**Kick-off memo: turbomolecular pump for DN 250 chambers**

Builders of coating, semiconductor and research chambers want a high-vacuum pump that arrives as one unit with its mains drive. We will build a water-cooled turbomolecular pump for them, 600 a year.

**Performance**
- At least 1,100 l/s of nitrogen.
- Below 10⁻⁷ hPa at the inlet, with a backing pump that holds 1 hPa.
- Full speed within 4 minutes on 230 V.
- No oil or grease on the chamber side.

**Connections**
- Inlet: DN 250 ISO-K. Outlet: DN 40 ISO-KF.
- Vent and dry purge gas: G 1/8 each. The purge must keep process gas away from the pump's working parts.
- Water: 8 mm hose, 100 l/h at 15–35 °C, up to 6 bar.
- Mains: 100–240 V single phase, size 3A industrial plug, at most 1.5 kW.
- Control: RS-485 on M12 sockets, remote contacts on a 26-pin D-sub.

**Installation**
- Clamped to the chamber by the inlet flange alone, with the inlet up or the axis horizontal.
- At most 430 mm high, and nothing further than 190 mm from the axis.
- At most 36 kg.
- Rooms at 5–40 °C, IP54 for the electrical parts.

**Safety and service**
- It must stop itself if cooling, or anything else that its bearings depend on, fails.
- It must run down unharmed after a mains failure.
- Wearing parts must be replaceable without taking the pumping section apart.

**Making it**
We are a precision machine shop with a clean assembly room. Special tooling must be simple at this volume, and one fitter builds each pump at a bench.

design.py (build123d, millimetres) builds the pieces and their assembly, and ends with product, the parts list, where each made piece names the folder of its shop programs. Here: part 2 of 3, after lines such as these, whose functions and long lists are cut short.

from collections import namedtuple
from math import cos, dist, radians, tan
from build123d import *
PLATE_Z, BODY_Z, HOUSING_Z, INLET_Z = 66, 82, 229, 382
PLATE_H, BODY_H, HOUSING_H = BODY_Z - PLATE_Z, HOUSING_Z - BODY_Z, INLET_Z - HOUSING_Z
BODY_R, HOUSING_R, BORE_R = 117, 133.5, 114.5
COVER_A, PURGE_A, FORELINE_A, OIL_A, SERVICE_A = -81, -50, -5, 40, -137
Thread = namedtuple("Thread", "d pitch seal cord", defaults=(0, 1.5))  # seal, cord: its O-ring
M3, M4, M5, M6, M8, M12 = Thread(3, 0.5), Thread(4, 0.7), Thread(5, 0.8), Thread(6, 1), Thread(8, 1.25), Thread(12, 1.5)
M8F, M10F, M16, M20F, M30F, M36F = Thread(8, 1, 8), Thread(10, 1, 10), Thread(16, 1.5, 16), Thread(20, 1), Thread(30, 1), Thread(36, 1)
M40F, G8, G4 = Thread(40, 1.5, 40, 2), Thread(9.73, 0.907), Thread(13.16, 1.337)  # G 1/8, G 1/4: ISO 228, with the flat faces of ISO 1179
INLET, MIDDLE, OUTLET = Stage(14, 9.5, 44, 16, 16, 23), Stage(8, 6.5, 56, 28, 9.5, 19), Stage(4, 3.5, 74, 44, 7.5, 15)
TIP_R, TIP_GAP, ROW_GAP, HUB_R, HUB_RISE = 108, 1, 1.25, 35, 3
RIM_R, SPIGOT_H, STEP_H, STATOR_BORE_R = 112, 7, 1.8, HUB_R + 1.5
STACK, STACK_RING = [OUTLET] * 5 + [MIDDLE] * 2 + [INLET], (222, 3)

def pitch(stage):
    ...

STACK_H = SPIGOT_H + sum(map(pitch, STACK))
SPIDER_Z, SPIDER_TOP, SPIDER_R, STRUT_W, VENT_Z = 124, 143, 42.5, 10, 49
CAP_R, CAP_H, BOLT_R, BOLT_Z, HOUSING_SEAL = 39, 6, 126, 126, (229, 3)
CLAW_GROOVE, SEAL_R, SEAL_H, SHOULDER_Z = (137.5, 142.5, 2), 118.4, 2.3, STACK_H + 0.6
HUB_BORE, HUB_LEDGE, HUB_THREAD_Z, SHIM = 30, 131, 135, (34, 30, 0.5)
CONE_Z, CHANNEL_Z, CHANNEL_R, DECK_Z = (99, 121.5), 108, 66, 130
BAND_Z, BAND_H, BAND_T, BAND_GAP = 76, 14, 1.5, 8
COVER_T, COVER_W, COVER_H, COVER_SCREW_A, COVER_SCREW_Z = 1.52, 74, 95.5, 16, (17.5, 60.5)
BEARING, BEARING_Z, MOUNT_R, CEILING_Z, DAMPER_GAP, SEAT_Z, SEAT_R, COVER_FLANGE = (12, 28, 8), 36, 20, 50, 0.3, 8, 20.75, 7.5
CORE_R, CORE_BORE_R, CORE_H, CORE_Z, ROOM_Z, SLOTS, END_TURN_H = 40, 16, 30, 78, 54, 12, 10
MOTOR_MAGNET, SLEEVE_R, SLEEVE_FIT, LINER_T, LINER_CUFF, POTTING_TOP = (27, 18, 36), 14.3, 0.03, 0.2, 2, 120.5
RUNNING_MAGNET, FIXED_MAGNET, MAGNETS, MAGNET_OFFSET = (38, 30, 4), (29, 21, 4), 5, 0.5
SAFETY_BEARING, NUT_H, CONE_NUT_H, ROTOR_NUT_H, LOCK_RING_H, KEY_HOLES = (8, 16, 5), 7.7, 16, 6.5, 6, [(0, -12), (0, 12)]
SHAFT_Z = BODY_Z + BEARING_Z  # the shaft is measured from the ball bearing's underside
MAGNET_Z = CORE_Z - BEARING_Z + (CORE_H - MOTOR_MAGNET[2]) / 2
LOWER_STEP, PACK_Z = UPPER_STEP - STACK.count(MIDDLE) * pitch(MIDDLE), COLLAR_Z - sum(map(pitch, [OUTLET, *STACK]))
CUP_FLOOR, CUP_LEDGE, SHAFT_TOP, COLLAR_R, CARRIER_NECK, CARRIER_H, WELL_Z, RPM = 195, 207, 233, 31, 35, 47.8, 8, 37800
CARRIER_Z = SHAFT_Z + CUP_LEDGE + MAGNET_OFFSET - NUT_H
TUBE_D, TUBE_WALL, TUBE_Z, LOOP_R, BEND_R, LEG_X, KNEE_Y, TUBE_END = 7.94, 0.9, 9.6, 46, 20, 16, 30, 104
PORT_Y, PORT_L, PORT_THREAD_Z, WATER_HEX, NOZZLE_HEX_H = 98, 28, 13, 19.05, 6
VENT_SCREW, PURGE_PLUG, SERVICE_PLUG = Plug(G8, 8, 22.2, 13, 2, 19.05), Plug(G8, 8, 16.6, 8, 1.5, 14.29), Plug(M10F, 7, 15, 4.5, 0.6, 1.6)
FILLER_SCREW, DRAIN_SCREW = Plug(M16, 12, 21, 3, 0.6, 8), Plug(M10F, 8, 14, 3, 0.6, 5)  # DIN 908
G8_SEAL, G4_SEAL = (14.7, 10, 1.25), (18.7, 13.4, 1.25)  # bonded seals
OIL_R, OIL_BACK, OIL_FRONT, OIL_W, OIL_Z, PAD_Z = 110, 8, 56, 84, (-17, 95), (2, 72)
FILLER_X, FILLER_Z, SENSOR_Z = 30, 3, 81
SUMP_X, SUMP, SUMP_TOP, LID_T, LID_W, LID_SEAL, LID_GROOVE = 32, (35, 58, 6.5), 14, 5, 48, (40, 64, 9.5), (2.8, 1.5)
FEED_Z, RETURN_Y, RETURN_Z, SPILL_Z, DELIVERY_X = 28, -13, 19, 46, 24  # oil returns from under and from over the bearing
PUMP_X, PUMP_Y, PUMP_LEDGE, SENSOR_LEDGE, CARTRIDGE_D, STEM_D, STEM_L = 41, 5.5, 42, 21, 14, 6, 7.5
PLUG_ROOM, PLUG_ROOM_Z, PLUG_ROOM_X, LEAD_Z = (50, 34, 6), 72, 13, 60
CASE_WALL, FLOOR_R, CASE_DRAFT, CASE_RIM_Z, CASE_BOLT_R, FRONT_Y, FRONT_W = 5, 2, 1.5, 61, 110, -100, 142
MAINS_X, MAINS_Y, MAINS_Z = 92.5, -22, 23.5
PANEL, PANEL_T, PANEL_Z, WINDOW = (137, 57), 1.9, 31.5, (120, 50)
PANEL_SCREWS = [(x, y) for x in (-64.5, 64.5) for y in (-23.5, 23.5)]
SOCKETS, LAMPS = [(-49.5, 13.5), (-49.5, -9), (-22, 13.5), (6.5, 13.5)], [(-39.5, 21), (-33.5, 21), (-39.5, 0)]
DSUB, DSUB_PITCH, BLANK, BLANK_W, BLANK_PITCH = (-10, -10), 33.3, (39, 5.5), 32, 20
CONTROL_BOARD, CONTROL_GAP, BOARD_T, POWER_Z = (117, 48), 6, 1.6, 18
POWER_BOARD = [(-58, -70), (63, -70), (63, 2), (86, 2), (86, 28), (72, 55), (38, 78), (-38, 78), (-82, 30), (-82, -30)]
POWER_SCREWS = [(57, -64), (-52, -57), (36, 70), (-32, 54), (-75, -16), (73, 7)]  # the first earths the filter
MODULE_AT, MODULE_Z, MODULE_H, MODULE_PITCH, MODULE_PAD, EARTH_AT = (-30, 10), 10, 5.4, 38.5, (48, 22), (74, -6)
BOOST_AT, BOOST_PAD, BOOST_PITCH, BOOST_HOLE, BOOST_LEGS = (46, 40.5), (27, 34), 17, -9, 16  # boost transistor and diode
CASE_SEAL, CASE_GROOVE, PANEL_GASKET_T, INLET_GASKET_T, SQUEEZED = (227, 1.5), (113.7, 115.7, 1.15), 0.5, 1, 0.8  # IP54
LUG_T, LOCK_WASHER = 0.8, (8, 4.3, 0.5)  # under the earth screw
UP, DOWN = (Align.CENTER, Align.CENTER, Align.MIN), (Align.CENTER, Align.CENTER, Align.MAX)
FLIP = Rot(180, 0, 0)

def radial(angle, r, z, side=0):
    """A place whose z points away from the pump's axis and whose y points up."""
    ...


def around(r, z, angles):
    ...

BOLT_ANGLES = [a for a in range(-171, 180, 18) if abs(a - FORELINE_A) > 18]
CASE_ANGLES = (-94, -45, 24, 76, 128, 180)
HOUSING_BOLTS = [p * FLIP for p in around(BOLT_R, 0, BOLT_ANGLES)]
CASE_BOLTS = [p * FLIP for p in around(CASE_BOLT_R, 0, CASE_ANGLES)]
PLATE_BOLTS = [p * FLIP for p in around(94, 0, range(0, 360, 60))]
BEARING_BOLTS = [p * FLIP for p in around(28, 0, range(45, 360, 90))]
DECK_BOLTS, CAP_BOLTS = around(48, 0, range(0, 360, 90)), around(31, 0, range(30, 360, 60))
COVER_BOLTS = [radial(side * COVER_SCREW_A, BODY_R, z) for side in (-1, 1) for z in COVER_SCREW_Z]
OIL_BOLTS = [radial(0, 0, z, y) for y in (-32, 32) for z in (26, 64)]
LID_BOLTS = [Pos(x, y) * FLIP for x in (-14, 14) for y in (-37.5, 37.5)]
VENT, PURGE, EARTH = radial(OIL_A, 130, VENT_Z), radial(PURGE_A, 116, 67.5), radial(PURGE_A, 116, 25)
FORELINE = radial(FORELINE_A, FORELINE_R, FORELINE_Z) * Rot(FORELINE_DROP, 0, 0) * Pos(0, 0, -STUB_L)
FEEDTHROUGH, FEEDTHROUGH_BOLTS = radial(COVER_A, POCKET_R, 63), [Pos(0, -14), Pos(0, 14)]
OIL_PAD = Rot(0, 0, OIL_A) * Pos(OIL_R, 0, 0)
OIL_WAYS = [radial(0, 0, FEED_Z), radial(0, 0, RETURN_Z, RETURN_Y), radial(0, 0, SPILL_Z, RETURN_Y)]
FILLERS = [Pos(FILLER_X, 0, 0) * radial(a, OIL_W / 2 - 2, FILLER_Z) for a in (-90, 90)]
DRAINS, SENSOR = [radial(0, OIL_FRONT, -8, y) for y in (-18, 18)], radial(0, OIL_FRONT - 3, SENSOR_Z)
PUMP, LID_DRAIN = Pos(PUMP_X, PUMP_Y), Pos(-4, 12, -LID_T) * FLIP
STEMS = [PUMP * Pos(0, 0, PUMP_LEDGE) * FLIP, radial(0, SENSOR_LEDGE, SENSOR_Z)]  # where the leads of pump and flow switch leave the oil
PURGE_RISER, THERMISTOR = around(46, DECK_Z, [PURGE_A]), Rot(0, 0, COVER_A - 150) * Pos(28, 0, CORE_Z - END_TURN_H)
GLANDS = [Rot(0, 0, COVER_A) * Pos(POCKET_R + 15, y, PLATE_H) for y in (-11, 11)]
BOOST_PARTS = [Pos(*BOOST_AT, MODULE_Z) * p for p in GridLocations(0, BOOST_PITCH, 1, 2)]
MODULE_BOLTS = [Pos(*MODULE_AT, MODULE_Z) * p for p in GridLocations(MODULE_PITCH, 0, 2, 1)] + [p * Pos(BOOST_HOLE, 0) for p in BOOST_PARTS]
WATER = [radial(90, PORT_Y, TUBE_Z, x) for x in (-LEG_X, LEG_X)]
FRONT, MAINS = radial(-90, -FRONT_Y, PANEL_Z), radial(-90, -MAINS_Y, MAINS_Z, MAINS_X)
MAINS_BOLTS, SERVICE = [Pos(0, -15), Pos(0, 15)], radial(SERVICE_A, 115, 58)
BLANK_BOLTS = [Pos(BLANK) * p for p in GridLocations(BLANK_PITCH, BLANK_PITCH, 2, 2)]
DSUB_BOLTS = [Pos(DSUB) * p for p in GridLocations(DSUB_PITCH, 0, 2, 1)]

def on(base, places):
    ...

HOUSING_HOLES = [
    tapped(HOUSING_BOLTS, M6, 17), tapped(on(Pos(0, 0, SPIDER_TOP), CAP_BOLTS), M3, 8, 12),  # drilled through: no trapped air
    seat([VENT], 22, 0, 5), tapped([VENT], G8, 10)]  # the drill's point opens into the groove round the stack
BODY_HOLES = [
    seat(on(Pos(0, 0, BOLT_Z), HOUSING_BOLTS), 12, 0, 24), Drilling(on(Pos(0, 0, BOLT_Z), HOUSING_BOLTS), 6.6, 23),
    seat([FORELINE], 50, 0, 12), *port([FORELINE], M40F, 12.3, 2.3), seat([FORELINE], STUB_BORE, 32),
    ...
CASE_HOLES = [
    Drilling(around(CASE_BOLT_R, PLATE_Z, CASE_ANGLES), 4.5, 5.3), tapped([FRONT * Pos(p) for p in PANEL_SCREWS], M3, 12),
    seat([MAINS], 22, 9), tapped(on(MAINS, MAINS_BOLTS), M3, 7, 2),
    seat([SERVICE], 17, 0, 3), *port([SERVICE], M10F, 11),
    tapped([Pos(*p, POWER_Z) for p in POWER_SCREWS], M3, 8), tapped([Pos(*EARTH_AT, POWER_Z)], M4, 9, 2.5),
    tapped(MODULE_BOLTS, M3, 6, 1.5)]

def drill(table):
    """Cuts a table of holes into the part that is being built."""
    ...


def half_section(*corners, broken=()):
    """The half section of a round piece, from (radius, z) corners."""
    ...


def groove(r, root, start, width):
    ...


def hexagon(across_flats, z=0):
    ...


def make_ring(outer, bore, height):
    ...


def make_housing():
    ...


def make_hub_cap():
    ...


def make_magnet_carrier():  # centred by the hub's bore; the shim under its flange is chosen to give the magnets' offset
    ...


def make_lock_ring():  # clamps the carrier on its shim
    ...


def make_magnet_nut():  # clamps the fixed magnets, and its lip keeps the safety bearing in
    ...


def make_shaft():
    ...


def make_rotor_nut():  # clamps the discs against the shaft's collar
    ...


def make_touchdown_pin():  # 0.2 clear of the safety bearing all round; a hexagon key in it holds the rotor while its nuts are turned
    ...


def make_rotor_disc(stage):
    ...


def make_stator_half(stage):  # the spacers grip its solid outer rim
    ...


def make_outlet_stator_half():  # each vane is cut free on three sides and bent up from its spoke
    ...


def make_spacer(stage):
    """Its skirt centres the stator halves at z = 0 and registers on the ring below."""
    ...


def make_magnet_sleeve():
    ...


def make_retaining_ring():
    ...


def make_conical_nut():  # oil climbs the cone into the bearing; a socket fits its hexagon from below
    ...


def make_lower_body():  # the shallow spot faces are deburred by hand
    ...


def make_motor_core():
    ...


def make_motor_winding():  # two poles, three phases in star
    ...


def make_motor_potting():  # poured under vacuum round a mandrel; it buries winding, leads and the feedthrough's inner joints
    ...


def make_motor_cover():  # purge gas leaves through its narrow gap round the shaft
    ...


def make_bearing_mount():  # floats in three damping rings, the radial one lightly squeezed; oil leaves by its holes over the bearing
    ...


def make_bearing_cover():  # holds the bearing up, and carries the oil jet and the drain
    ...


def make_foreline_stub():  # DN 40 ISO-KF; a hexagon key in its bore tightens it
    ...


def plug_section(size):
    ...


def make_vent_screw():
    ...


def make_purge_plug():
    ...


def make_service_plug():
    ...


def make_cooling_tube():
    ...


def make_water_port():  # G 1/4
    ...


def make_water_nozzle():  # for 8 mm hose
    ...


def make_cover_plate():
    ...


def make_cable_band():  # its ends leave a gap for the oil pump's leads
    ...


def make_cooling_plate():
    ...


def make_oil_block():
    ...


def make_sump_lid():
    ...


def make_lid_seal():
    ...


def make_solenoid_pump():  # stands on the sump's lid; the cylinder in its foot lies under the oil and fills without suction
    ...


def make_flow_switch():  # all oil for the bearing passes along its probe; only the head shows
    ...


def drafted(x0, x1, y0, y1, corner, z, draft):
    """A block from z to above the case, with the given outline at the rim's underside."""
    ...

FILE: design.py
def case_form(inset, stock=0):
    """The case's outside or, inset by its wall, the room in it; stock lies on the two connector faces."""
    slope, top, half = tan(radians(CASE_DRAFT)), PLATE_Z + 4, FRONT_W / 2 + 1 - inset
    front, r = FRONT_Y + inset - stock, BODY_R - 0.5 - inset
    with BuildPart(mode=Mode.PRIVATE) as form:
        revolve(half_section((0, inset), (91 - inset, inset), (91.5 - inset, 8 + inset / 2), (r - 30 * slope, 31 + inset / 2), (r + 9 * slope, top), (0, top)))
        if inset:
            fillet(form.edges().group_by(Axis.Z)[0], FLOOR_R)
        add(drafted(-60, 60, -140, front + 1, 3, -1, -CASE_DRAFT), mode=Mode.SUBTRACT)
        add(drafted(half - 1, 140, -140, MAINS_Y + inset - stock + 1, 3 + inset, -1, -CASE_DRAFT), mode=Mode.SUBTRACT)
        with Locations(around(CASE_BOLT_R + 2, 0, [a for a in CASE_ANGLES if a > 0]) + around(BODY_R + 2, 0, [SERVICE_A] if inset else [])):
            Cone(9 + inset, 7 + inset, top, align=UP, mode=Mode.SUBTRACT)
        add(drafted(-half, half, front, 0, 3 + inset, inset, CASE_DRAFT))
        add(drafted(40, 111 - inset, MAINS_Y + inset - stock, 14 - inset, 3 + inset / 2, inset, CASE_DRAFT))
    return form.part


def case_casting(stock):
    with BuildPart(mode=Mode.PRIVATE) as casting:
        add(case_form(0, 2.5))
        split(bisect_by=Plane.XY.offset(CASE_RIM_Z), keep=Keep.BOTTOM)
        with BuildSketch(Plane.XY.offset(CASE_RIM_Z)):
            Circle(BODY_R + stock)
        extrude(amount=PLATE_Z + stock - CASE_RIM_Z, taper=CASE_DRAFT if stock else 0)
        with BuildSketch(Plane.XY.offset(CASE_RIM_Z)):  # lug over the mains inlet
            Polygon((83, -81), (105, -50), (83, -50), align=None)
        extrude(amount=-7, taper=3)
        add(case_form(CASE_WALL), mode=Mode.SUBTRACT)
        with BuildSketch(Plane.XY.offset(CASE_WALL)):
            with Locations(*POWER_SCREWS):
                Circle(4.2)
            with Locations(EARTH_AT):
                Circle(6)
        extrude(amount=POWER_Z + stock - CASE_WALL, taper=3)
        with BuildSketch(Plane.XY.offset(CASE_WALL)):
            for at, pad in ((MODULE_AT, MODULE_PAD), (BOOST_AT, BOOST_PAD)):
                with Locations(at):
                    RectangleRounded(*pad, 3)
        extrude(amount=MODULE_Z + stock - CASE_WALL, taper=3)
    return casting.part


# Faces and window milled from the front: centre (x, z), width, height, corner, floor (y)
CASE_POCKETS = [((0, CASE_RIM_Z - 35), 170, 70, 8, FRONT_Y), ((MAINS_X + 8, 20), 48, 56, 8, MAINS_Y), ((0, PANEL_Z), *WINDOW, 3.5, FRONT_Y + 16)]


def make_drive_case():  # its bare rim earths the pump
    with BuildPart() as case:
        add(case_casting(0))
        for (x, z), width, height, corner, floor in CASE_POCKETS:
            with BuildSketch(radial(-90, -floor, z, x)):
                RectangleRounded(width, height, corner)
            extrude(amount=25, mode=Mode.SUBTRACT)
        drill(CASE_HOLES)
    return case.part


def panel_outline():
    with BuildSketch(mode=Mode.PRIVATE) as outline:
        RectangleRounded(*PANEL, 1.5)
        for places, d in ((PANEL_SCREWS, 3.4), (SOCKETS, 14.2), (LAMPS, 3.2), (BLANK_BOLTS, 4.2)):
            with Locations(places):
                Circle(d / 2, mode=Mode.SUBTRACT)
        with Locations(DSUB):  # IEC 60807-3 shell size A, mounted from behind
            RectangleRounded(29, 11.6, 3, mode=Mode.SUBTRACT)
            SlotCenterToCenter(DSUB_PITCH, 3.2, mode=Mode.SUBTRACT)
        with Locations(BLANK):  # for a fieldbus socket
            Circle(8, mode=Mode.SUBTRACT)
    return outline.face()


def make_panel():
    with BuildPart() as panel:
        extrude(panel_outline(), PANEL_T)
    return panel.part


def make_panel_gasket():  # stuck on the panel's back: seals window, sockets, lamps and the spare hole
    with BuildPart() as gasket:
        with BuildSketch():
            RectangleRounded(*PANEL, 1.5)
            for places, d in ((PANEL_SCREWS, 3.4), (SOCKETS, 14), (LAMPS, 2.8), (DSUB_BOLTS, 3), (BLANK_BOLTS, 6.5)):
                with Locations(places):
                    Circle(d / 2, mode=Mode.SUBTRACT)
            with Locations(DSUB):
                RectangleRounded(25.2, 8.2, 2, mode=Mode.SUBTRACT)
        extrude(amount=PANEL_GASKET_T)
    return gasket.part


def make_blanking_plate():
    with BuildPart() as plate:
        with BuildSketch():
            RectangleRounded(BLANK_W, BLANK_W, 1.5)
            with GridLocations(BLANK_PITCH, BLANK_PITCH, 2, 2):
                Circle(1.7, mode=Mode.SUBTRACT)
        extrude(amount=PANEL_T)
    return plate.part


def make_power_board():
    with BuildPart() as board:
        with BuildSketch():
            Polygon(*POWER_BOARD, align=None)
            with Locations(POWER_SCREWS):
                Circle(1.6, mode=Mode.SUBTRACT)
            with Locations(on(Pos(0, 0, -MODULE_Z), MODULE_BOLTS)):  # the semiconductors' screws pass here
                Circle(3.2, mode=Mode.SUBTRACT)
        extrude(amount=BOARD_T)
    return board.part


def make_control_board():
    with BuildPart() as board:
        with BuildSketch():
            RectangleRounded(*CONTROL_BOARD, 3)
            with Locations((-DSUB[0], DSUB[1])), GridLocations(DSUB_PITCH, 0, 2, 1):  # the D-sub's board locks
                Circle(1.6, mode=Mode.SUBTRACT)
        extrude(amount=BOARD_T)
    return board.part


# ---------------------------------------------------------------- bought parts

def make_cap_screw(d, length):  # ISO 4762
    head, key = {3: (5.5, 2.5), 4: (7, 3), 5: (8.5, 4), 6: (10, 5)}[d]
    with BuildPart() as screw:
        revolve(half_section((0, -length), (d / 2, -length), (d / 2, 0), (head / 2, 0), (head / 2, 0.9 * d), (head / 2 - 0.1 * d, d), (0, d)))
        extrude(hexagon(key, d), -0.55 * d, mode=Mode.SUBTRACT)
    return screw.part


def make_button_screw(length):  # ISO 7380 M3
    with BuildPart() as screw:
        with Locations((0, 0, -1.75)):
            Sphere(3.5)
        Cylinder(2.85, 1.65, align=UP, mode=Mode.INTERSECT)
        Cylinder(1.5, length, align=DOWN)
        extrude(hexagon(2, 1.65), -1.1, mode=Mode.SUBTRACT)
    return screw.part


def make_countersunk_screw(length):  # ISO 10642 M3
    with BuildPart() as screw:
        revolve(half_section((0, -length), (1.5, -length), (1.5, -1.86), (3.36, 0), (0, 0)))
        extrude(hexagon(2), -1.3, mode=Mode.SUBTRACT)
    return screw.part


def make_set_screw():  # ISO 4026 M6 x 6
    with BuildPart() as screw:
        Cylinder(3, 6, align=DOWN)
        extrude(hexagon(3), -3, mode=Mode.SUBTRACT)
    return screw.part


def make_clinch_nut():  # M3
    with BuildPart() as nut:
        revolve(half_section((1.5, -0.9), (2.1, -0.9), (2.1, 0), (3.15, 0), (3.15, 1.5), (1.5, 1.5)))
    return nut.part


def make_screw_plug(size):  # DIN 908
    with BuildPart() as plug:
        revolve(plug_section(size))
        extrude(hexagon(size.key, size.head_h), -size.head_h - 1, mode=Mode.SUBTRACT)
    return plug.part


def make_lamp():
    with BuildPart() as lamp:
        Cylinder(1.5, 5.16, align=UP)
        fillet(lamp.edges().sort_by(Axis.Z)[-1], 1.45)
        Cylinder(1.9, 1, align=UP)
        Box(3, 0.5, 4, align=DOWN)
    return lamp.part


def make_o_ring(bore, cord):
    with BuildPart() as ring:
        Torus((bore + cord) / 2, cord / 2)
    return ring.part


def make_feedthrough():  # its five pins stand in glass, clear of the earthed flange
    with BuildPart() as header:
        revolve(half_section((0, -10), (7.95, -10), *groove(7.95, 6.85, -6, 2), (7.95, 0), (0, 0)))
        with BuildSketch():
            RectangleRounded(24, 38, 5)
            with Locations(FEEDTHROUGH_BOLTS):
                Circle(2.25, mode=Mode.SUBTRACT)
        extrude(amount=4)
    return header.part


def make_thermistor():
    with BuildPart() as bead:
        Box(4, 8, 2.5, align=DOWN)
    return bead.part


def make_round_socket():  # M12, five contacts
    with BuildPart() as socket:
        revolve(half_section((0, -CONTROL_GAP), (8.5, -CONTROL_GAP), (8.5, 0), (7, 0), (7, 11), (5.6, 11), (5.6, 3), (0, 3)))
    return socket.part


def make_socket_insert():
    with BuildPart() as insert:
        Cylinder(5.6, 1, align=UP)
        Cylinder(4.6, 7.5, align=UP)
        with Locations((0, 0, 7.5), *around(2.5, 7.5, range(45, 360, 90))):
            Hole(0.6, 5)
    return insert.part


def make_socket_nut():
    with BuildPart() as nut:
        extrude(hexagon(16), 2.5)
        Hole(7)
    return nut.part


def make_dsub():
    with BuildPart() as socket:
        Box(39.2, 12.5, CONTROL_GAP, align=DOWN)
        with BuildSketch() as shell:
            Trapezoid(25, 8, 80, rotation=180)
            fillet(shell.vertices(), 2)
        extrude(amount=6)
        with GridLocations(DSUB_PITCH, 0, 2, 1):
            Hole(1.5, 5)
        for x, y, count in ((0.55, 2, 9), (-0.55, 0, 9), (-0.55, -2, 8)):
            with Locations((x, y, 6)), GridLocations(2.29, 0, count, 1):
                Hole(0.55, 4)
    return socket.part


def make_jack_post():
    with BuildPart() as post:
        extrude(hexagon(4.75), 4)
        Cylinder(1.5, 6, align=DOWN)
        with Locations((0, 0, 4)):
            Hole(1.4, 3.5)
    return post.part


def make_inlet_flange(thickness):
    with BuildPart() as flange:
        with BuildSketch():
            RectangleRounded(28, 40, 6)
            Rectangle(21, 21, mode=Mode.SUBTRACT)
            with Locations(MAINS_BOLTS):
                Circle(1.7, mode=Mode.SUBTRACT)
        extrude(amount=thickness)
    return flange.part


def make_mains_housing():  # size 3A bulkhead housing with its latch folded down
    with BuildPart() as housing:
        add(make_inlet_flange(3))
        with BuildSketch():
            RectangleRounded(26, 24, 3)
        extrude(amount=26)
        with BuildSketch(Plane.YZ.offset(13), Plane.YZ.offset(-14.5)):
            Polygon((3, 14), (3, 22), (-20.5, 28), (-20.5, 20), align=None)
        extrude(amount=1.5)
        with Locations((0, -20, 24)):
            Box(29, 1.5, 8)
        with Locations(Pos(0, -21, 32) * Rot(10, 0, 0)):
            Box(14, 1.5, 14)
        Box(21, 21, 60, mode=Mode.SUBTRACT)
    return housing.part


def make_mains_insert():
    with BuildPart() as insert:
        Box(21, 21, 38, align=UP)
        with Locations((0, 0, 38)):
            Box(17, 17, 10, align=DOWN, mode=Mode.SUBTRACT)
        with Locations((0, 0, 28)), GridLocations(8, 8, 2, 2):
            Cylinder(1.25, 8, align=UP)
    return insert.part


def make_power_module():  # SDIP-25L
    with BuildPart() as module:
        Box(44.4, 22, MODULE_H, align=UP)
        with GridLocations(MODULE_PITCH, 0, 2, 1):
            Hole(1.7)
        with Locations((0, -12, 3), (0, 12, 3)):
            Box(42, 2, POWER_Z - MODULE_Z - 3, align=UP)
    return module.part


def make_boost_part():  # TO-3PF, insulated, with its legs bent up
    with BuildPart() as package:
        Box(26.5, 15.5, MODULE_H, align=UP)
        with Locations((BOOST_HOLE, 0)):
            Hole(1.8)
        with Locations((BOOST_LEGS - 1.5, 0, 3)):
            Box(3, 12, 0.9, align=UP)
        with Locations((BOOST_LEGS, 0, 3)):
            Box(0.9, 12, POWER_Z - MODULE_Z - 3, align=UP)
    return package.part


def make_cable_gland(cable):  # M12 x 1.5, closed on its cable
    with BuildPart() as gland:
        revolve(half_section((0, -8), (6, -8), (6, 5.5), (8.4, 5.5), (8.4, 16), (6, 22), (0, 22)))
        extrude(hexagon(15), 3.5)
        Hole(cable / 2)
    return gland.part


if __name__ == "__main__":
    body, housing, shaft = Pos(0, 0, BODY_Z), Pos(0, 0, HOUSING_Z), Pos(0, 0, SHAFT_Z)
    oil, panel, inlet = body * OIL_PAD, FRONT * Pos(0, 0, SQUEEZED * PANEL_GASKET_T), MAINS * Pos(0, 0, SQUEEZED * INLET_GASKET_T)
    lid, face = oil * Pos(SUMP_X, 0, OIL_Z[0]), panel * Pos(0, 0, PANEL_T)
    carrier, thermistor, plate = Pos(0, 0, CARRIER_Z), body * THERMISTOR, Pos(0, 0, PLATE_Z)
    drains = [*on(oil, DRAINS), lid * LID_DRAIN]
    nozzles = [body * p * Pos(0, 0, PORT_L + G4_SEAL[2]) for p in WATER]

    def levels(stage):
        return [HOUSING_Z + SPIGOT_H + sum(map(pitch, STACK[:k])) for k, s in enumerate(STACK) if s is stage]

    def copies(piece, places, lift=0):
        return [place * Pos(0, 0, lift) * piece for place in places]

    def stacked(piece, base, heights):
        return [base * Pos(0, 0, z) * piece for z in heights]

    def halves(piece, stage):
        return copies(piece, [Pos(0, 0, z) * Rot(0, 0, a) for z in levels(stage) for a in (0, 180)])

    def seals(thread, places):
        return copies(make_o_ring(thread.seal, thread.cord), places, -0.38 * thread.cord)

    hub = Pos(0, 0, HUB_RISE - ROW_GAP)
    assembly = Compound(children=[
        body * make_lower_body(),  # Lower body-1
        housing * make_housing(),  # Housing-1
        housing * Pos(0, 0, SEAL_H / 2) * make_o_ring(*HOUSING_SEAL),  # Housing seal-1
        *copies(make_cap_screw(6, 35), on(body, HOUSING_BOLTS), -BOLT_Z),  # Housing screw
        housing * Pos(0, 0, SPIDER_TOP) * make_hub_cap(),  # Hub cap-1
        *copies(make_countersunk_screw(12), on(housing, CAP_BOLTS), SPIDER_TOP + CAP_H),  # Cap screw
        housing * Pos(0, 0, HUB_LEDGE) * make_ring(*SHIM),  # Carrier shim-1
        carrier * make_magnet_carrier(),  # Magnet carrier-1
        carrier * Pos(0, 0, CARRIER_H) * make_lock_ring(),  # Lock ring-1
        carrier * make_magnet_nut(),  # Magnet nut-1
        carrier * make_ring(16, 8, 5),  # Safety bearing-1
        *stacked(make_ring(*FIXED_MAGNET), carrier, [NUT_H + k * FIXED_MAGNET[2] for k in range(MAGNETS)]),  # Fixed magnet
        shaft * make_shaft(),  # Shaft-1
        *stacked(make_ring(*RUNNING_MAGNET), shaft, [CUP_LEDGE + k * RUNNING_MAGNET[2] for k in range(MAGNETS)]),  # Running magnet
        shaft * Pos(0, 0, CUP_LEDGE + MAGNETS * RUNNING_MAGNET[2]) * make_retaining_ring(),  # Retaining ring-1
        shaft * Pos(0, 0, CUP_FLOOR) * make_touchdown_pin(),  # Touchdown pin-1
        *stacked(make_rotor_disc(INLET), hub, levels(INLET)),  # Inlet rotor disc
        *stacked(make_rotor_disc(MIDDLE), hub, levels(MIDDLE)),  # Middle rotor disc
        *stacked(make_rotor_disc(OUTLET), hub, [levels(OUTLET)[0] - pitch(OUTLET), *levels(OUTLET)]),  # Outlet rotor disc
        shaft * Pos(0, 0, PACK_Z - ROTOR_NUT_H) * make_rotor_nut(),  # Rotor nut-1
        *halves(make_stator_half(INLET), INLET),  # Inlet stator half
        *halves(make_stator_half(MIDDLE), MIDDLE),  # Middle stator half
        *halves(make_outlet_stator_half(), OUTLET),  # Outlet stator half
        *stacked(make_spacer(INLET), Pos(), levels(INLET)),  # Inlet spacer
        *stacked(make_spacer(MIDDLE), Pos(), levels(MIDDLE)),  # Middle spacer
        *stacked(make_spacer(OUTLET), Pos(), levels(OUTLET)),  # Outlet spacer
        housing * Pos(0, 0, (STACK_H - STEP_H + SHOULDER_Z) / 2) * make_o_ring(*STACK_RING),  # Stack ring-1
        shaft * Pos(0, 0, MAGNET_Z) * make_ring(*MOTOR_MAGNET),  # Motor magnet-1
        shaft * Pos(0, 0, MAGNET_Z) * make_magnet_sleeve(),  # Magnet sleeve-1
        body * Pos(0, 0, CORE_Z) * make_motor_core(),  # Motor core-1
        body * Pos(0, 0, CORE_Z) * make_motor_winding(),  # Motor winding-1
        thermistor * make_thermistor(),  # Thermistor-1
        body * make_motor_potting(),  # Motor potting-1
        body * Pos(0, 0, DECK_Z) * make_motor_cover(),  # Motor cover-1
        *copies(make_cap_screw(4, 10), on(body, DECK_BOLTS), DECK_Z + COVER_FLANGE - 4),  # Motor cover screw
        shaft * make_ring(17.1, 12, 8),  # Bearing inner ring-1
        shaft * make_ring(28, 17.2, 8),  # Bearing outer ring-1
        shaft * make_bearing_mount(),  # Bearing mount-1
        shaft * Pos(0, 0, BEARING[2] / 2) * make_o_ring(36.5, 2),  # Radial damping ring-1
        *stacked(make_o_ring(24, 2), body, (BEARING_Z - 0.8, CEILING_Z - 0.8)),  # Axial damping ring
        shaft * Pos(0, 0, -CONE_NUT_H) * make_conical_nut(),  # Conical nut-1
        body * Pos(0, 0, SEAT_Z) * make_bearing_cover(),  # Bearing cover-1
        body * Pos(0, 0, SEAT_Z + 4) * make_o_ring(38, 2),  # Bearing cover seal-1
        *copies(make_cap_screw(4, 10), on(body, BEARING_BOLTS), COVER_FLANGE - 4 - SEAT_Z),  # Bearing cover screw
        body * FORELINE * make_foreline_stub(),  # Foreline stub-1
        *seals(M40F, [body * FORELINE]),  # Stub seal
        housing * VENT * Pos(0, 0, G8_SEAL[2]) * make_vent_screw(),  # Vent screw-1
        body * PURGE * Pos(0, 0, G8_SEAL[2]) * make_purge_plug(),  # Purge plug-1
        *copies(make_ring(*G8_SEAL), [housing * VENT, body * PURGE]),  # Port seal
        SERVICE * make_service_plug(),  # Service plug-1
        *seals(M10F, [SERVICE]),  # Plug seal
        body * FEEDTHROUGH * make_feedthrough(),  # Feedthrough-1
        body * FEEDTHROUGH * Pos(0, 0, -5) * make_o_ring(13.5, 1.5),  # Feedthrough seal-1
        *copies(make_cap_screw(4, 12), on(body * FEEDTHROUGH, FEEDTHROUGH_BOLTS), 4),  # Feedthrough screw
        body * Pos(0, 0, TUBE_Z) * make_cooling_tube(),  # Cooling tube-1
        *copies(make_water_port(), on(body, WATER)),  # Water port
        *copies(make_water_nozzle(), nozzles),  # Water nozzle
        *copies(make_ring(*G4_SEAL), nozzles, -G4_SEAL[2]),  # Nozzle seal
        body * Rot(0, 0, COVER_A) * make_cover_plate(),  # Cover plate-1
        *copies(make_button_screw(8), on(body * Rot(0, 0, COVER_A), COVER_BOLTS), COVER_T),  # Cover screw
        body * Rot(0, 0, OIL_A + BAND_GAP / 2) * Pos(0, 0, BAND_Z) * make_cable_band(),  # Cable band-1
        oil * make_oil_block(),  # Oil block-1
        *copies(make_cap_screw(5, 60), on(oil, OIL_BOLTS), OIL_FRONT - 6),  # Oil block screw
        *seals(M8F, [oil * p * FLIP for p in OIL_WAYS]),  # Oil way seal
        lid * make_sump_lid(),  # Sump lid-1
        lid * Pos(0, 0, -0.75) * make_lid_seal(),  # Lid seal-1
        *copies(make_countersunk_screw(12), on(lid, LID_BOLTS), LID_T),  # Lid screw
        oil * Pos(DELIVERY_X, 0, SUMP_TOP) * FLIP * make_set_screw(),  # Passage plug-1
        oil * PUMP * make_solenoid_pump(),  # Solenoid pump-1
        oil * PUMP * Pos(0, 0, PUMP_LEDGE - 6) * make_o_ring(11.5, 1.5),  # Pump seal-1
        oil * SENSOR * make_flow_switch(),  # Flow switch-1
        *seals(M16, [oil * SENSOR]),  # Flow switch seal
        *[oil * p * Pos(0, 0, play - STEM_L / 2) * make_o_ring(4.4, 1) for p, play in zip(STEMS, (0.2, 0.5))],  # Stem seal
        *copies(make_screw_plug(FILLER_SCREW), on(oil, FILLERS)),  # Filler screw
        *seals(M16, on(oil, FILLERS)),  # Filler seal
        *copies(make_screw_plug(DRAIN_SCREW), drains),  # Drain screw
        *seals(M10F, drains),  # Drain seal
        plate * make_cooling_plate(),  # Cooling plate-1
        plate * GLANDS[0] * make_cable_gland(3.9),  # Motor gland-1
        plate * GLANDS[1] * make_cable_gland(2.8),  # Oil pump gland-1
        plate * Pos(0, 0, CASE_GROOVE[2] / 2) * make_o_ring(*CASE_SEAL),  # Case seal-1
        *copies(make_cap_screw(6, 20), PLATE_BOLTS, -PLATE_Z - 7),  # Plate screw
        Pos() * make_drive_case(),  # Drive case-1
        *copies(make_cap_screw(4, 12), CASE_BOLTS, -CASE_RIM_Z),  # Case screw
        panel * make_panel(),  # Panel-1
        FRONT * make_panel_gasket(),  # Panel gasket-1
        *copies(make_clinch_nut(), [panel * p * FLIP for p in BLANK_BOLTS]),  # Clinch nut
        *copies(make_button_screw(8), [face * Pos(p) for p in PANEL_SCREWS]),  # Panel screw
        face * Pos(BLANK) * make_blanking_plate(),  # Blanking plate-1
        *copies(make_button_screw(6), on(face, BLANK_BOLTS), PANEL_T),  # Blanking screw
        *copies(make_round_socket(), [FRONT * Pos(p) for p in SOCKETS]),  # Round socket
        *copies(make_socket_insert(), [FRONT * Pos(p) for p in SOCKETS], 3),  # Socket insert
        *copies(make_socket_nut(), [face * Pos(p) for p in SOCKETS]),  # Socket nut
        FRONT * Pos(DSUB) * make_dsub(),  # Remote socket-1
        *copies(make_jack_post(), on(face, DSUB_BOLTS)),  # Jack post
        FRONT * Pos(0, 0, -CONTROL_GAP) * Rot(0, 180, 0) * make_control_board(),  # Control board-1
        *copies(make_lamp(), [FRONT * Pos(LAMPS[0])], 4 - CONTROL_GAP),  # Green lamp
        *copies(make_lamp(), [FRONT * Pos(LAMPS[1])], 4 - CONTROL_GAP),  # Yellow lamp
        *copies(make_lamp(), [FRONT * Pos(LAMPS[2])], 4 - CONTROL_GAP),  # Red lamp
        MAINS * make_inlet_flange(INLET_GASKET_T),  # Inlet gasket-1
        inlet * make_mains_housing(),  # Mains inlet-1
        inlet * make_mains_insert(),  # Mains insert-1
        *copies(make_cap_screw(3, 8), on(inlet, MAINS_BOLTS), 3),  # Mains screw
        Pos(0, 0, POWER_Z) * make_power_board(),  # Power board-1
        *copies(make_cap_screw(3, 8), [Pos(p) for p in POWER_SCREWS], POWER_Z + BOARD_T),  # Board screw
        Pos(*MODULE_AT, MODULE_Z) * make_power_module(),  # Power module-1
        BOOST_PARTS[0] * make_boost_part(),  # Boost transistor-1
        BOOST_PARTS[1] * make_boost_part(),  # Boost diode-1
        *copies(make_button_screw(10), MODULE_BOLTS, MODULE_H),  # Module screw
        Pos(*EARTH_AT, POWER_Z + LUG_T) * make_ring(*LOCK_WASHER),  # Earth lock washer-1
        Pos(*EARTH_AT, POWER_Z + LUG_T + LOCK_WASHER[2]) * make_cap_screw(4, 8),  # Earth screw-1
    ])

    ALU, ROTOR_ALU, SHEET_ALU, STAINLESS = "aluminium 6061-T6", "aluminium 7075-T6", "aluminium 5052-H32", "stainless steel 304"

    def thread(size, start, end, male=True, place=Pos()):
        return {"male": male, "d": size.d, "pitch": size.pitch, "from": point(place, 0, 0, start), "to": point(place, 0, 0, end)}

    def ports(table):
        return [thread(h.thread, 0, -h.tapped, False, p) for h in table if h.thread and h.thread.d > M8.d for p in h.places]

    def plug_thread(size):
        return [thread(size.thread, -2, -size.length)]

    def point(place, x=0, y=0, z=0):
        return [round(c, 3) for c in (place * Pos(x, y, z)).position]

    def way(place, sign=1):
        return [round(sign * c, 6) for c in Plane(place).z_dir]

    def all_of(name, count, first=1):
        return [f"{name}-{k}" for k in range(first, first + count)]

    def put(names, side=(0, 0, 1), travel=40):
        return {"put": [names] if isinstance(names, str) else names, "from": list(side), "travel": travel}

    def each(names, side=(0, 0, 1), travel=40):
        return [put(name, side, travel) for name in names]

    def unit(name, first, steps, side, travel):
        return [{"group": name, "steps": [{"put": [first]}, *steps]}, put("@" + name, side, travel)]

    made = {
        "Lower body": (ALU, "aluminium", ports(BODY_HOLES)),
        "Housing": (ALU, "polished aluminium", [*ports(HOUSING_HOLES), thread(M36F, HUB_THREAD_Z, SPIDER_TOP, False)]),  # bright from fine turning
        "Magnet carrier": (STAINLESS, "stainless steel", [thread(M20F, 0, 6)]),
        "Lock ring": (STAINLESS, "stainless steel", [thread(M36F, 0, LOCK_RING_H)]),
        "Magnet nut": (ROTOR_ALU, "aluminium", [thread(M20F, 1.8, NUT_H, False)]),
        "Shaft": (ROTOR_ALU, "aluminium", [thread(M8F, -12.5, -1.5), thread(M30F, PACK_Z - ROTOR_NUT_H, PACK_Z - 1.7)]),
        "Rotor nut": (STAINLESS, "stainless steel", [thread(M30F, 0, ROTOR_NUT_H, False)]),
        "Conical nut": (STAINLESS, "stainless steel", [thread(M8F, 0, CONE_NUT_H, False)]),
        "Foreline stub": (STAINLESS, "stainless steel", [thread(M40F, -10, -2.5)]),
        "Vent screw": (ALU, "#2e2c2d anodised", plug_thread(VENT_SCREW)),
        "Purge plug": (STAINLESS, "stainless steel", plug_thread(PURGE_PLUG)),
        "Service plug": (STAINLESS, "stainless steel", plug_thread(SERVICE_PLUG)),
        "Water port": (STAINLESS, "stainless steel", [thread(G4, PORT_THREAD_Z, PORT_L, False)]),
        "Water nozzle": (STAINLESS, "stainless steel", [thread(G4, -10, -2.5)]),
        **dict.fromkeys(["Inlet rotor disc", "Middle rotor disc", "Outlet rotor disc", "Retaining ring"], (ROTOR_ALU, "aluminium", [])),
        **dict.fromkeys(["Inlet stator half", "Middle stator half", "Inlet spacer", "Middle spacer", "Outlet spacer",
                         "Hub cap", "Motor cover", "Bearing cover", "Cooling plate"], (ALU, "aluminium", [])),
        **dict.fromkeys(["Bearing mount", "Cooling tube"], (STAINLESS, "stainless steel", [])),
        **dict.fromkeys(["Outlet stator half", "Blanking plate"], (SHEET_ALU, "aluminium", [])),
        **dict.fromkeys(["Oil block", "Sump lid"], (ALU, "#2e2c2d anodised", [])),
        **dict.fromkeys(["Power board", "Control board"], ("FR4", "green plastic", [])),
        "Cover plate": (SHEET_ALU, "#2b2b2b paint", []),
        "Panel": (SHEET_ALU, "#b9bebd paint", []),
        "Drive case": ("aluminium A356", "#242424 paint", ports(CASE_HOLES)),
        **dict.fromkeys(["Cable band", "Panel gasket"], ("rubber EPDM", "black rubber", [])),
        "Motor potting": ("cast epoxy", "black plastic", []),
        "Touchdown pin": ("stainless steel 420", "stainless steel", []),
        "Magnet sleeve": ("titanium grade 5", "titanium", []),
        "Motor core": ("electrical steel NO20", "grey epoxy", []),
        "Motor winding": ("copper winding", "copper", [])}
    screws = {
        "Housing screw": "ISO4762 M6x35", "Plate screw": "ISO4762 M6x20", "Oil block screw": "ISO4762 M5x60",
        "Case screw": "ISO4762 M4x12", "Feedthrough screw": "ISO4762 M4x12", "Motor cover screw": "ISO4762 M4x10",
        "Bearing cover screw": "ISO4762 M4x10", "Earth screw": "ISO4762 M4x8", "Mains screw": "ISO4762 M3x8", "Board screw": "ISO4762 M3x8",
        "Cap screw": "ISO10642 M3x12", "Lid screw": "ISO10642 M3x12", "Panel screw": "ISO7380 M3x8", "Blanking screw": "ISO7380 M3x6",
        "Module screw": "ISO7380 M3x10", "Passage plug": "ISO4026 M6x6"}
    o_rings = {
        "Housing seal": "229x3", "Stack ring": "222x3", "Case seal": "227x1.5",
        "Radial damping ring": "36.5x2, 60 Shore A", "Axial damping ring": "24x2, 90 Shore A",
        "Bearing cover seal": "38x2", "Stub seal": "40x2", "Plug seal": "10x1.5", "Feedthrough seal": "13.5x1.5", "Stem seal": "4.4x1",
        "Oil way seal": "8x1.5", "Pump seal": "11.5x1.5", "Filler seal": "16x1.5", "Flow switch seal": "16x1.5", "Drain seal": "10x1.5"}
    socket_name, inlet_name = "M12 panel socket, 5 contacts, for boards, with nut", "industrial mains inlet size 3A, 2P+PE 250 V 16 A"
    bought = {
        "Cover screw": {"bought": "ISO7380 M3x8", "finish": "blackened steel"},
        "Earth lock washer": {"bought": "serrated lock washer DIN 6798 A 4.3", "material": STAINLESS, "finish": "stainless steel"},
        "Clinch nut": {"bought": "CLINCH M3"},
        "Lid seal": {"bought": "FKM sealing cord ring, 2 mm", "material": "rubber FKM", "finish": "black rubber"},
        **dict.fromkeys(["Bearing inner ring", "Bearing outer ring"], {
            "bought": "BEARING 6001 hybrid, open, silicon nitride balls, PEEK cage, P4, C4", "material": "bearing steel 100Cr6", "finish": "steel", "grams": 9}),
        "Safety bearing": {"bought": "BEARING 688 hybrid, open, full complement of silicon nitride balls, dry for vacuum",
                           "material": "stainless steel 440C", "finish": "stainless steel", "grams": 3},
        "Carrier shim": {"bought": "shim ring 30 x 34 x 0.5", "material": STAINLESS, "finish": "stainless steel"},
        "Port seal": {"bought": "bonded sealing washer G 1/8, FKM lip", "material": STAINLESS, "finish": "stainless steel"},
        "Nozzle seal": {"bought": "bonded sealing washer G 1/4, FKM lip", "material": STAINLESS, "finish": "stainless steel"},
        "Inlet gasket": {"bought": "flange gasket for size 3A housings", "material": "rubber NBR", "finish": "black rubber"},
        **dict.fromkeys(["Motor gland", "Oil pump gland"], {"bought": "GLAND M12"}),
        "Fixed magnet": {"bought": "NdFeB N42SH ring magnet 29 x 21 x 4, axial", "material": "magnet NdFeB", "finish": "nickel", "grams": 9.4},
        "Running magnet": {"bought": "NdFeB N42UH ring magnet 38 x 30 x 4, axial, ground h5", "material": "magnet NdFeB",
                           "finish": "nickel", "grams": 12.8},
        "Motor magnet": {"bought": "SmCo ring magnet 27 x 18 x 36, two poles, ground h5", "material": "magnet SmCo", "finish": "nickel", "grams": 95},
        "Thermistor": {"bought": "NTC thermistor 10k with PTFE leads", "finish": "white plastic", "grams": 0.2},
        "Feedthrough": {"bought": "hermetic feedthrough, 5 pins, 500 V 10 A", "material": STAINLESS, "finish": "stainless steel", "grams": 35},
        "Solenoid pump": {"bought": "immersed solenoid plunger pump cartridge 24 V 5 W", "material": STAINLESS, "finish": "stainless steel", "grams": 45},

        "Flow switch": {"bought": "thermal flow switch M16 x 1.5, 24 V, two wires", "material": STAINLESS, "finish": "stainless steel",
                        "grams": 35, "threads": [thread(M16, -2.5, -8)]},
        "Filler screw": {"bought": "screw plug DIN 908 M16 x 1.5", "material": STAINLESS, "finish": "stainless steel", "threads": plug_thread(FILLER_SCREW)},
        "Drain screw": {"bought": "screw plug DIN 908 M10 x 1", "material": STAINLESS, "finish": "stainless steel", "threads": plug_thread(DRAIN_SCREW)},
        "Round socket": {"bought": socket_name, "finish": "nickel", "grams": 12, "threads": [thread(Thread(14, 1), 0, 11)]},
        "Socket insert": {"bought": socket_name, "finish": "black plastic", "grams": 1},
        "Socket nut": {"bought": "panel nut M14 x 1", "finish": "nickel", "grams": 1.4, "threads": [thread(Thread(14, 1), 0, 2.5, False)]},
        "Remote socket": {"bought": "D-sub socket, 26 contacts, for boards", "finish": "nickel", "inside": "black plastic", "grams": 9,
                          "threads": [thread(M3, 0, -5, False, p) for p in GridLocations(DSUB_PITCH, 0, 2, 1)]},
        "Jack post": {"bought": "D-sub jack post M3", "finish": "nickel", "grams": 1, "threads": [thread(M3, 0, -6)]},
        "Mains inlet": {"bought": inlet_name, "finish": "#26282c plastic", "grams": 25},
        "Mains insert": {"bought": inlet_name, "finish": "#a39d90 plastic", "grams": 15},
        "Power module": {"bought": "three-phase power module STGIPS10C60-H 600 V 10 A", "finish": "black plastic", "grams": 14},
        "Boost transistor": {"bought": "MOSFET STFW40N60M2 600 V, TO-3PF", "finish": "black plastic", "grams": 6},
        "Boost diode": {"bought": "ultrafast diode 600 V 30 A, TO-3PF", "finish": "black plastic", "grams": 6},
        **{f"{colour} lamp": {"bought": "LED 3", "finish": f"{colour.lower()} plastic"} for colour in ("Green", "Yellow", "Red")}}

    BELOW, AHEAD = (0, 0, -1), (0, -1, 0)
    discs = ["Inlet rotor disc-1", *all_of("Middle rotor disc", 2)[::-1], *all_of("Outlet rotor disc", 6)[::-1]]
    lamps, semiconductors = ["Green lamp-1", "Yellow lamp-1", "Red lamp-1"], ["Power module-1", "Boost transistor-1", "Boost diode-1"]
    stator_steps = [step for name, stage in (("Outlet", OUTLET), ("Middle", MIDDLE), ("Inlet", INLET)) for k in range(1, STACK.count(stage) + 1)
                    for step in (put(f"{name} stator half-{2 * k - 1}", (0, 1, 0), 140), put(f"{name} stator half-{2 * k}", AHEAD, 140),
                                 put(f"{name} spacer-{k}", travel=130))]
    order = [
        {"put": ["Lower body-1"]},
        *unit("motor", "Motor core-1", [{"put": ["Motor winding-1"], "in_place": "wound"}, put("Thermistor-1", BELOW)], (0, 0, 1), 110),
        *unit("feedthrough", "Feedthrough-1", [put("Feedthrough seal-1", way(FEEDTHROUGH, -1))], way(FEEDTHROUGH), 80),
        put(all_of("Feedthrough screw", 2), way(FEEDTHROUGH), 80),
        {"put": ["Motor potting-1"], "in_place": "poured"},
        *each(["Motor cover-1", all_of("Motor cover screw", 4)]),
        *each(["Stub seal-1", "Foreline stub-1"], way(FORELINE)),
        *unit("rotor", "Shaft-1", [*each([*discs, "Rotor nut-1"], BELOW, 260),
                                   *unit("sleeved magnet", "Motor magnet-1", [put("Magnet sleeve-1", BELOW, 60)], BELOW, 100),
                                   *each(["Touchdown pin-1", *all_of("Running magnet", MAGNETS), "Retaining ring-1"], travel=60)], (0, 0, 1), 150),
        *unit("bearing", "Bearing mount-1", [*each([["Bearing inner ring-1", "Bearing outer ring-1"], "Radial damping ring-1"], BELOW),
                                             put("Axial damping ring-2")], BELOW, 60),
        put("Conical nut-1", BELOW, 50),
        *unit("bearing cover", "Bearing cover-1", each(["Bearing cover seal-1", "Axial damping ring-1"]), BELOW, 50),
        put(all_of("Bearing cover screw", 4), BELOW),
        *stator_steps,
        *each(["Housing seal-1", "Stack ring-1", "Housing-1"], travel=140),
        put(all_of("Housing screw", len(BOLT_ANGLES)), BELOW, 170),
        put("Carrier shim-1"),
        *unit("carrier", "Magnet carrier-1", each([*all_of("Fixed magnet", MAGNETS)[::-1], "Safety bearing-1", "Magnet nut-1"], BELOW), (0, 0, 1), 80),
        *each(["Lock ring-1", "Hub cap-1", all_of("Cap screw", 6)]),
        *each(["Port seal-1", "Vent screw-1"], way(VENT)),
        *each(["Port seal-2", "Purge plug-1"], way(PURGE)),
        *unit("loop", "Cooling tube-1", [put(all_of("Water port", 2), (0, 1, 0))], BELOW, 30),
        *unit("plate", "Cooling plate-1", [*each(["Motor gland-1", "Oil pump gland-1"]), put("Case seal-1", BELOW)], BELOW, 40),
        put(all_of("Plate screw", 6), BELOW),
        *each([all_of("Nozzle seal", 2), all_of("Water nozzle", 2)], (0, 1, 0)),
        *unit("oil pump", "Oil block-1", [
            put("Passage plug-1", BELOW, 60),
            *unit("cartridge", "Solenoid pump-1", each(["Pump seal-1", "Stem seal-1"]), BELOW, 80),
            *each(["Lid seal-1", "Sump lid-1", all_of("Lid screw", 4), "Drain seal-3", "Drain screw-3"], BELOW),
            *unit("switch", "Flow switch-1", each(["Flow switch seal-1", "Stem seal-2"], way(oil * SENSOR, -1), 50), way(oil * SENSOR), 60),
            *[step for k, p in enumerate(FILLERS, 1) for step in each([f"Filler seal-{k}", f"Filler screw-{k}"], way(oil * p))],
            *each([all_of("Drain seal", 2), all_of("Drain screw", 2)], way(oil * SENSOR)),
            put(all_of("Oil way seal", len(OIL_WAYS)), way(oil * SENSOR, -1))], way(oil * SENSOR), 60),
        put(all_of("Oil block screw", 4), way(oil * SENSOR), 80),
        *unit("drive", "Drive case-1", [
            *unit("inverter", "Power board-1", [put(semiconductors, BELOW)], (0, 0, 1), 70),
            *each([all_of("Module screw", len(MODULE_BOLTS)), all_of("Board screw", len(POWER_SCREWS))], travel=70),
            {"group": "inlet", "steps": [{"put": ["Mains insert-1"]}, put("Mains inlet-1", AHEAD, 50), put("Inlet gasket-1", (0, 1, 0))]},
            *each(["@inlet", all_of("Mains screw", 2)], AHEAD, 110),
            *each(["Earth lock washer-1", "Earth screw-1"], travel=70),
            *each(["Plug seal-1", "Service plug-1"], way(SERVICE)),
            {"group": "front", "steps": [{"put": ["Panel-1"]}, *each([all_of("Clinch nut", 4), "Panel gasket-1"], (0, 1, 0))]},
            *unit("panel", "Control board-1", each([
                *[[f"Round socket-{k}", f"Socket insert-{k}"] for k in range(1, 5)], "Remote socket-1", lamps, "@front",
                all_of("Socket nut", 4), all_of("Jack post", 2), "Blanking plate-1", all_of("Blanking screw", 4)], AHEAD), AHEAD, 50),
            put(all_of("Panel screw", 4), AHEAD)], BELOW, 45),
        put(all_of("Case screw", len(CASE_ANGLES)), BELOW, 80),
        {"put": ["Cable band-1"], "in_place": "wound"},  # a flat strip, laid once round the body
        put("Cover plate-1", way(FEEDTHROUGH)),
        *[put(f"Cover screw-{k}", way(Rot(0, 0, COVER_A) * p)) for k, p in enumerate(COVER_BOLTS, 1)]]

    def polar(r, angle, z):
        return point(radial(angle, r, z))

    def end(copy, by, place, sign=1, z=0, **more):
        return {"on": copy, "by": by, "at": point(place, z=z), "out": way(place, sign), **more}

    def inline(pins, place, sign, mate, **more):
        return {"by": f"Micro-Fit {pins}", "at": point(place), "out": way(place, sign), "row": way(oil * SENSOR), "mates": mate, **more}

    header, coil_z, glands = body * FEEDTHROUGH, BODY_Z + CORE_Z - END_TURN_H, on(plate, GLANDS)
    couplings = [oil * Pos(6.5, -2, LEAD_Z + z) * Rot(90, 0, 0) for z in (-0.5, 8.5)]
    oil_wires = {"coil": [("+24V", "AWG26 red PTFE"), ("OUT1", "AWG26 black PTFE")], "switch": [("+24V", "AWG26 brown PTFE"), ("FLOW_IN", "AWG26 white PTFE")]}
    phases = list(enumerate(zip("UVW", ("brown", "black", "grey")), 1))
    harnesses = [
        {"name": "Winding leads", "after": "@motor",
         "ends": {"coil": end("Motor winding-1", "lead", Pos(polar(28, COVER_A + 130, coil_z)), -1),
                  "ntc": end("Thermistor-1", "lead", thermistor, -1, -2.5), "pins": end("Feedthrough-1", "solder", header, -1, -10, pitch=2.5)},
         "runs": [["coil", 120, polar(31, COVER_A + 90, 141), polar(31, COVER_A + 45, 141), "pins"],
                  ["ntc", 125, polar(31, COVER_A - 100, 141), polar(31, COVER_A - 50, 141), "pins"]],
         "wires": [*[[net, f"coil.{k}", f"pins.{k}", f"AWG20 {colour} PTFE", 6] for k, (net, colour) in phases],
                   ["NTC_A", "ntc.1", "pins.4", "AWG26 white PTFE"], ["NTC_B", "ntc.2", "pins.5", "AWG26 white PTFE"]]},
        {"name": "Motor cable", "after": "@plate",  # a shrink sleeve covers each joint at the pins
         "ends": {"pins": end("Feedthrough-1", "solder", header, z=4, pitch=2.5),
                  "motor": {"board": "Power board-1", "ref": "J2"}, "ntc": {"board": "Power board-1", "ref": "J3"}},
         "holds": {"gland": {"by": "Motor gland-1", "at": point(glands[0], z=8), "along": BELOW}, "fork": {"at": [-8, -48, 52], "along": [-0.4, 1, 0]}},
         "runs": [{"via": ["pins", 75, point(header, 0, -15, 26), "gland", 62, point(glands[0], z=-PLATE_H), "fork"], "cover": "shrink"},
                  ["fork", 115, [-25, 5, 54], "motor"], ["fork", 70, "ntc"]],
         "wires": [*[[net, f"pins.{k}", f"motor.{2 * k - 1}", f"AWG20 {colour} PTFE", 6] for k, (net, colour) in phases],
                   ["NTC_A", "pins.4", "ntc.1", "AWG26 white PTFE"], ["NTC_B", "pins.5", "ntc.2", "AWG26 white PTFE"]]},
        {"name": "Oil pump leads", "after": "@cartridge",
         "ends": {"coil": end("Solenoid pump-1", "lead", oil * STEMS[0], -1, 0.2 - STEM_L),
                  "plug": inline(2, couplings[0], -1, "Oil pump cable.coil", fitted_in_place=True)},
         "runs": [["coil", 68, point(oil * PUMP, z=LEAD_Z - 1), point(oil, PLUG_ROOM_X, PUMP_Y, LEAD_Z), point(oil, 10, 18, LEAD_Z + 2), "plug"]],
         "wires": [[net, f"coil.{k}", f"plug.{k}", kind, 0.2] for k, (net, kind) in enumerate(oil_wires["coil"], 1)]},
        {"name": "Flow switch leads", "after": "@switch",
         "ends": {"switch": end("Flow switch-1", "lead", oil * STEMS[1], -1, 0.5 - STEM_L),
                  "plug": inline(3, couplings[1], -1, "Oil pump cable.switch", fitted_in_place=True)},
         "runs": [["switch", 40, point(oil, 10, 6, SENSOR_Z), point(oil, 10.5, 17, SENSOR_Z - 6), "plug"]],
         "wires": [[net, f"switch.{k}", f"plug.{k}", kind, 0.02] for k, (net, kind) in enumerate(oil_wires["switch"], 1)]},
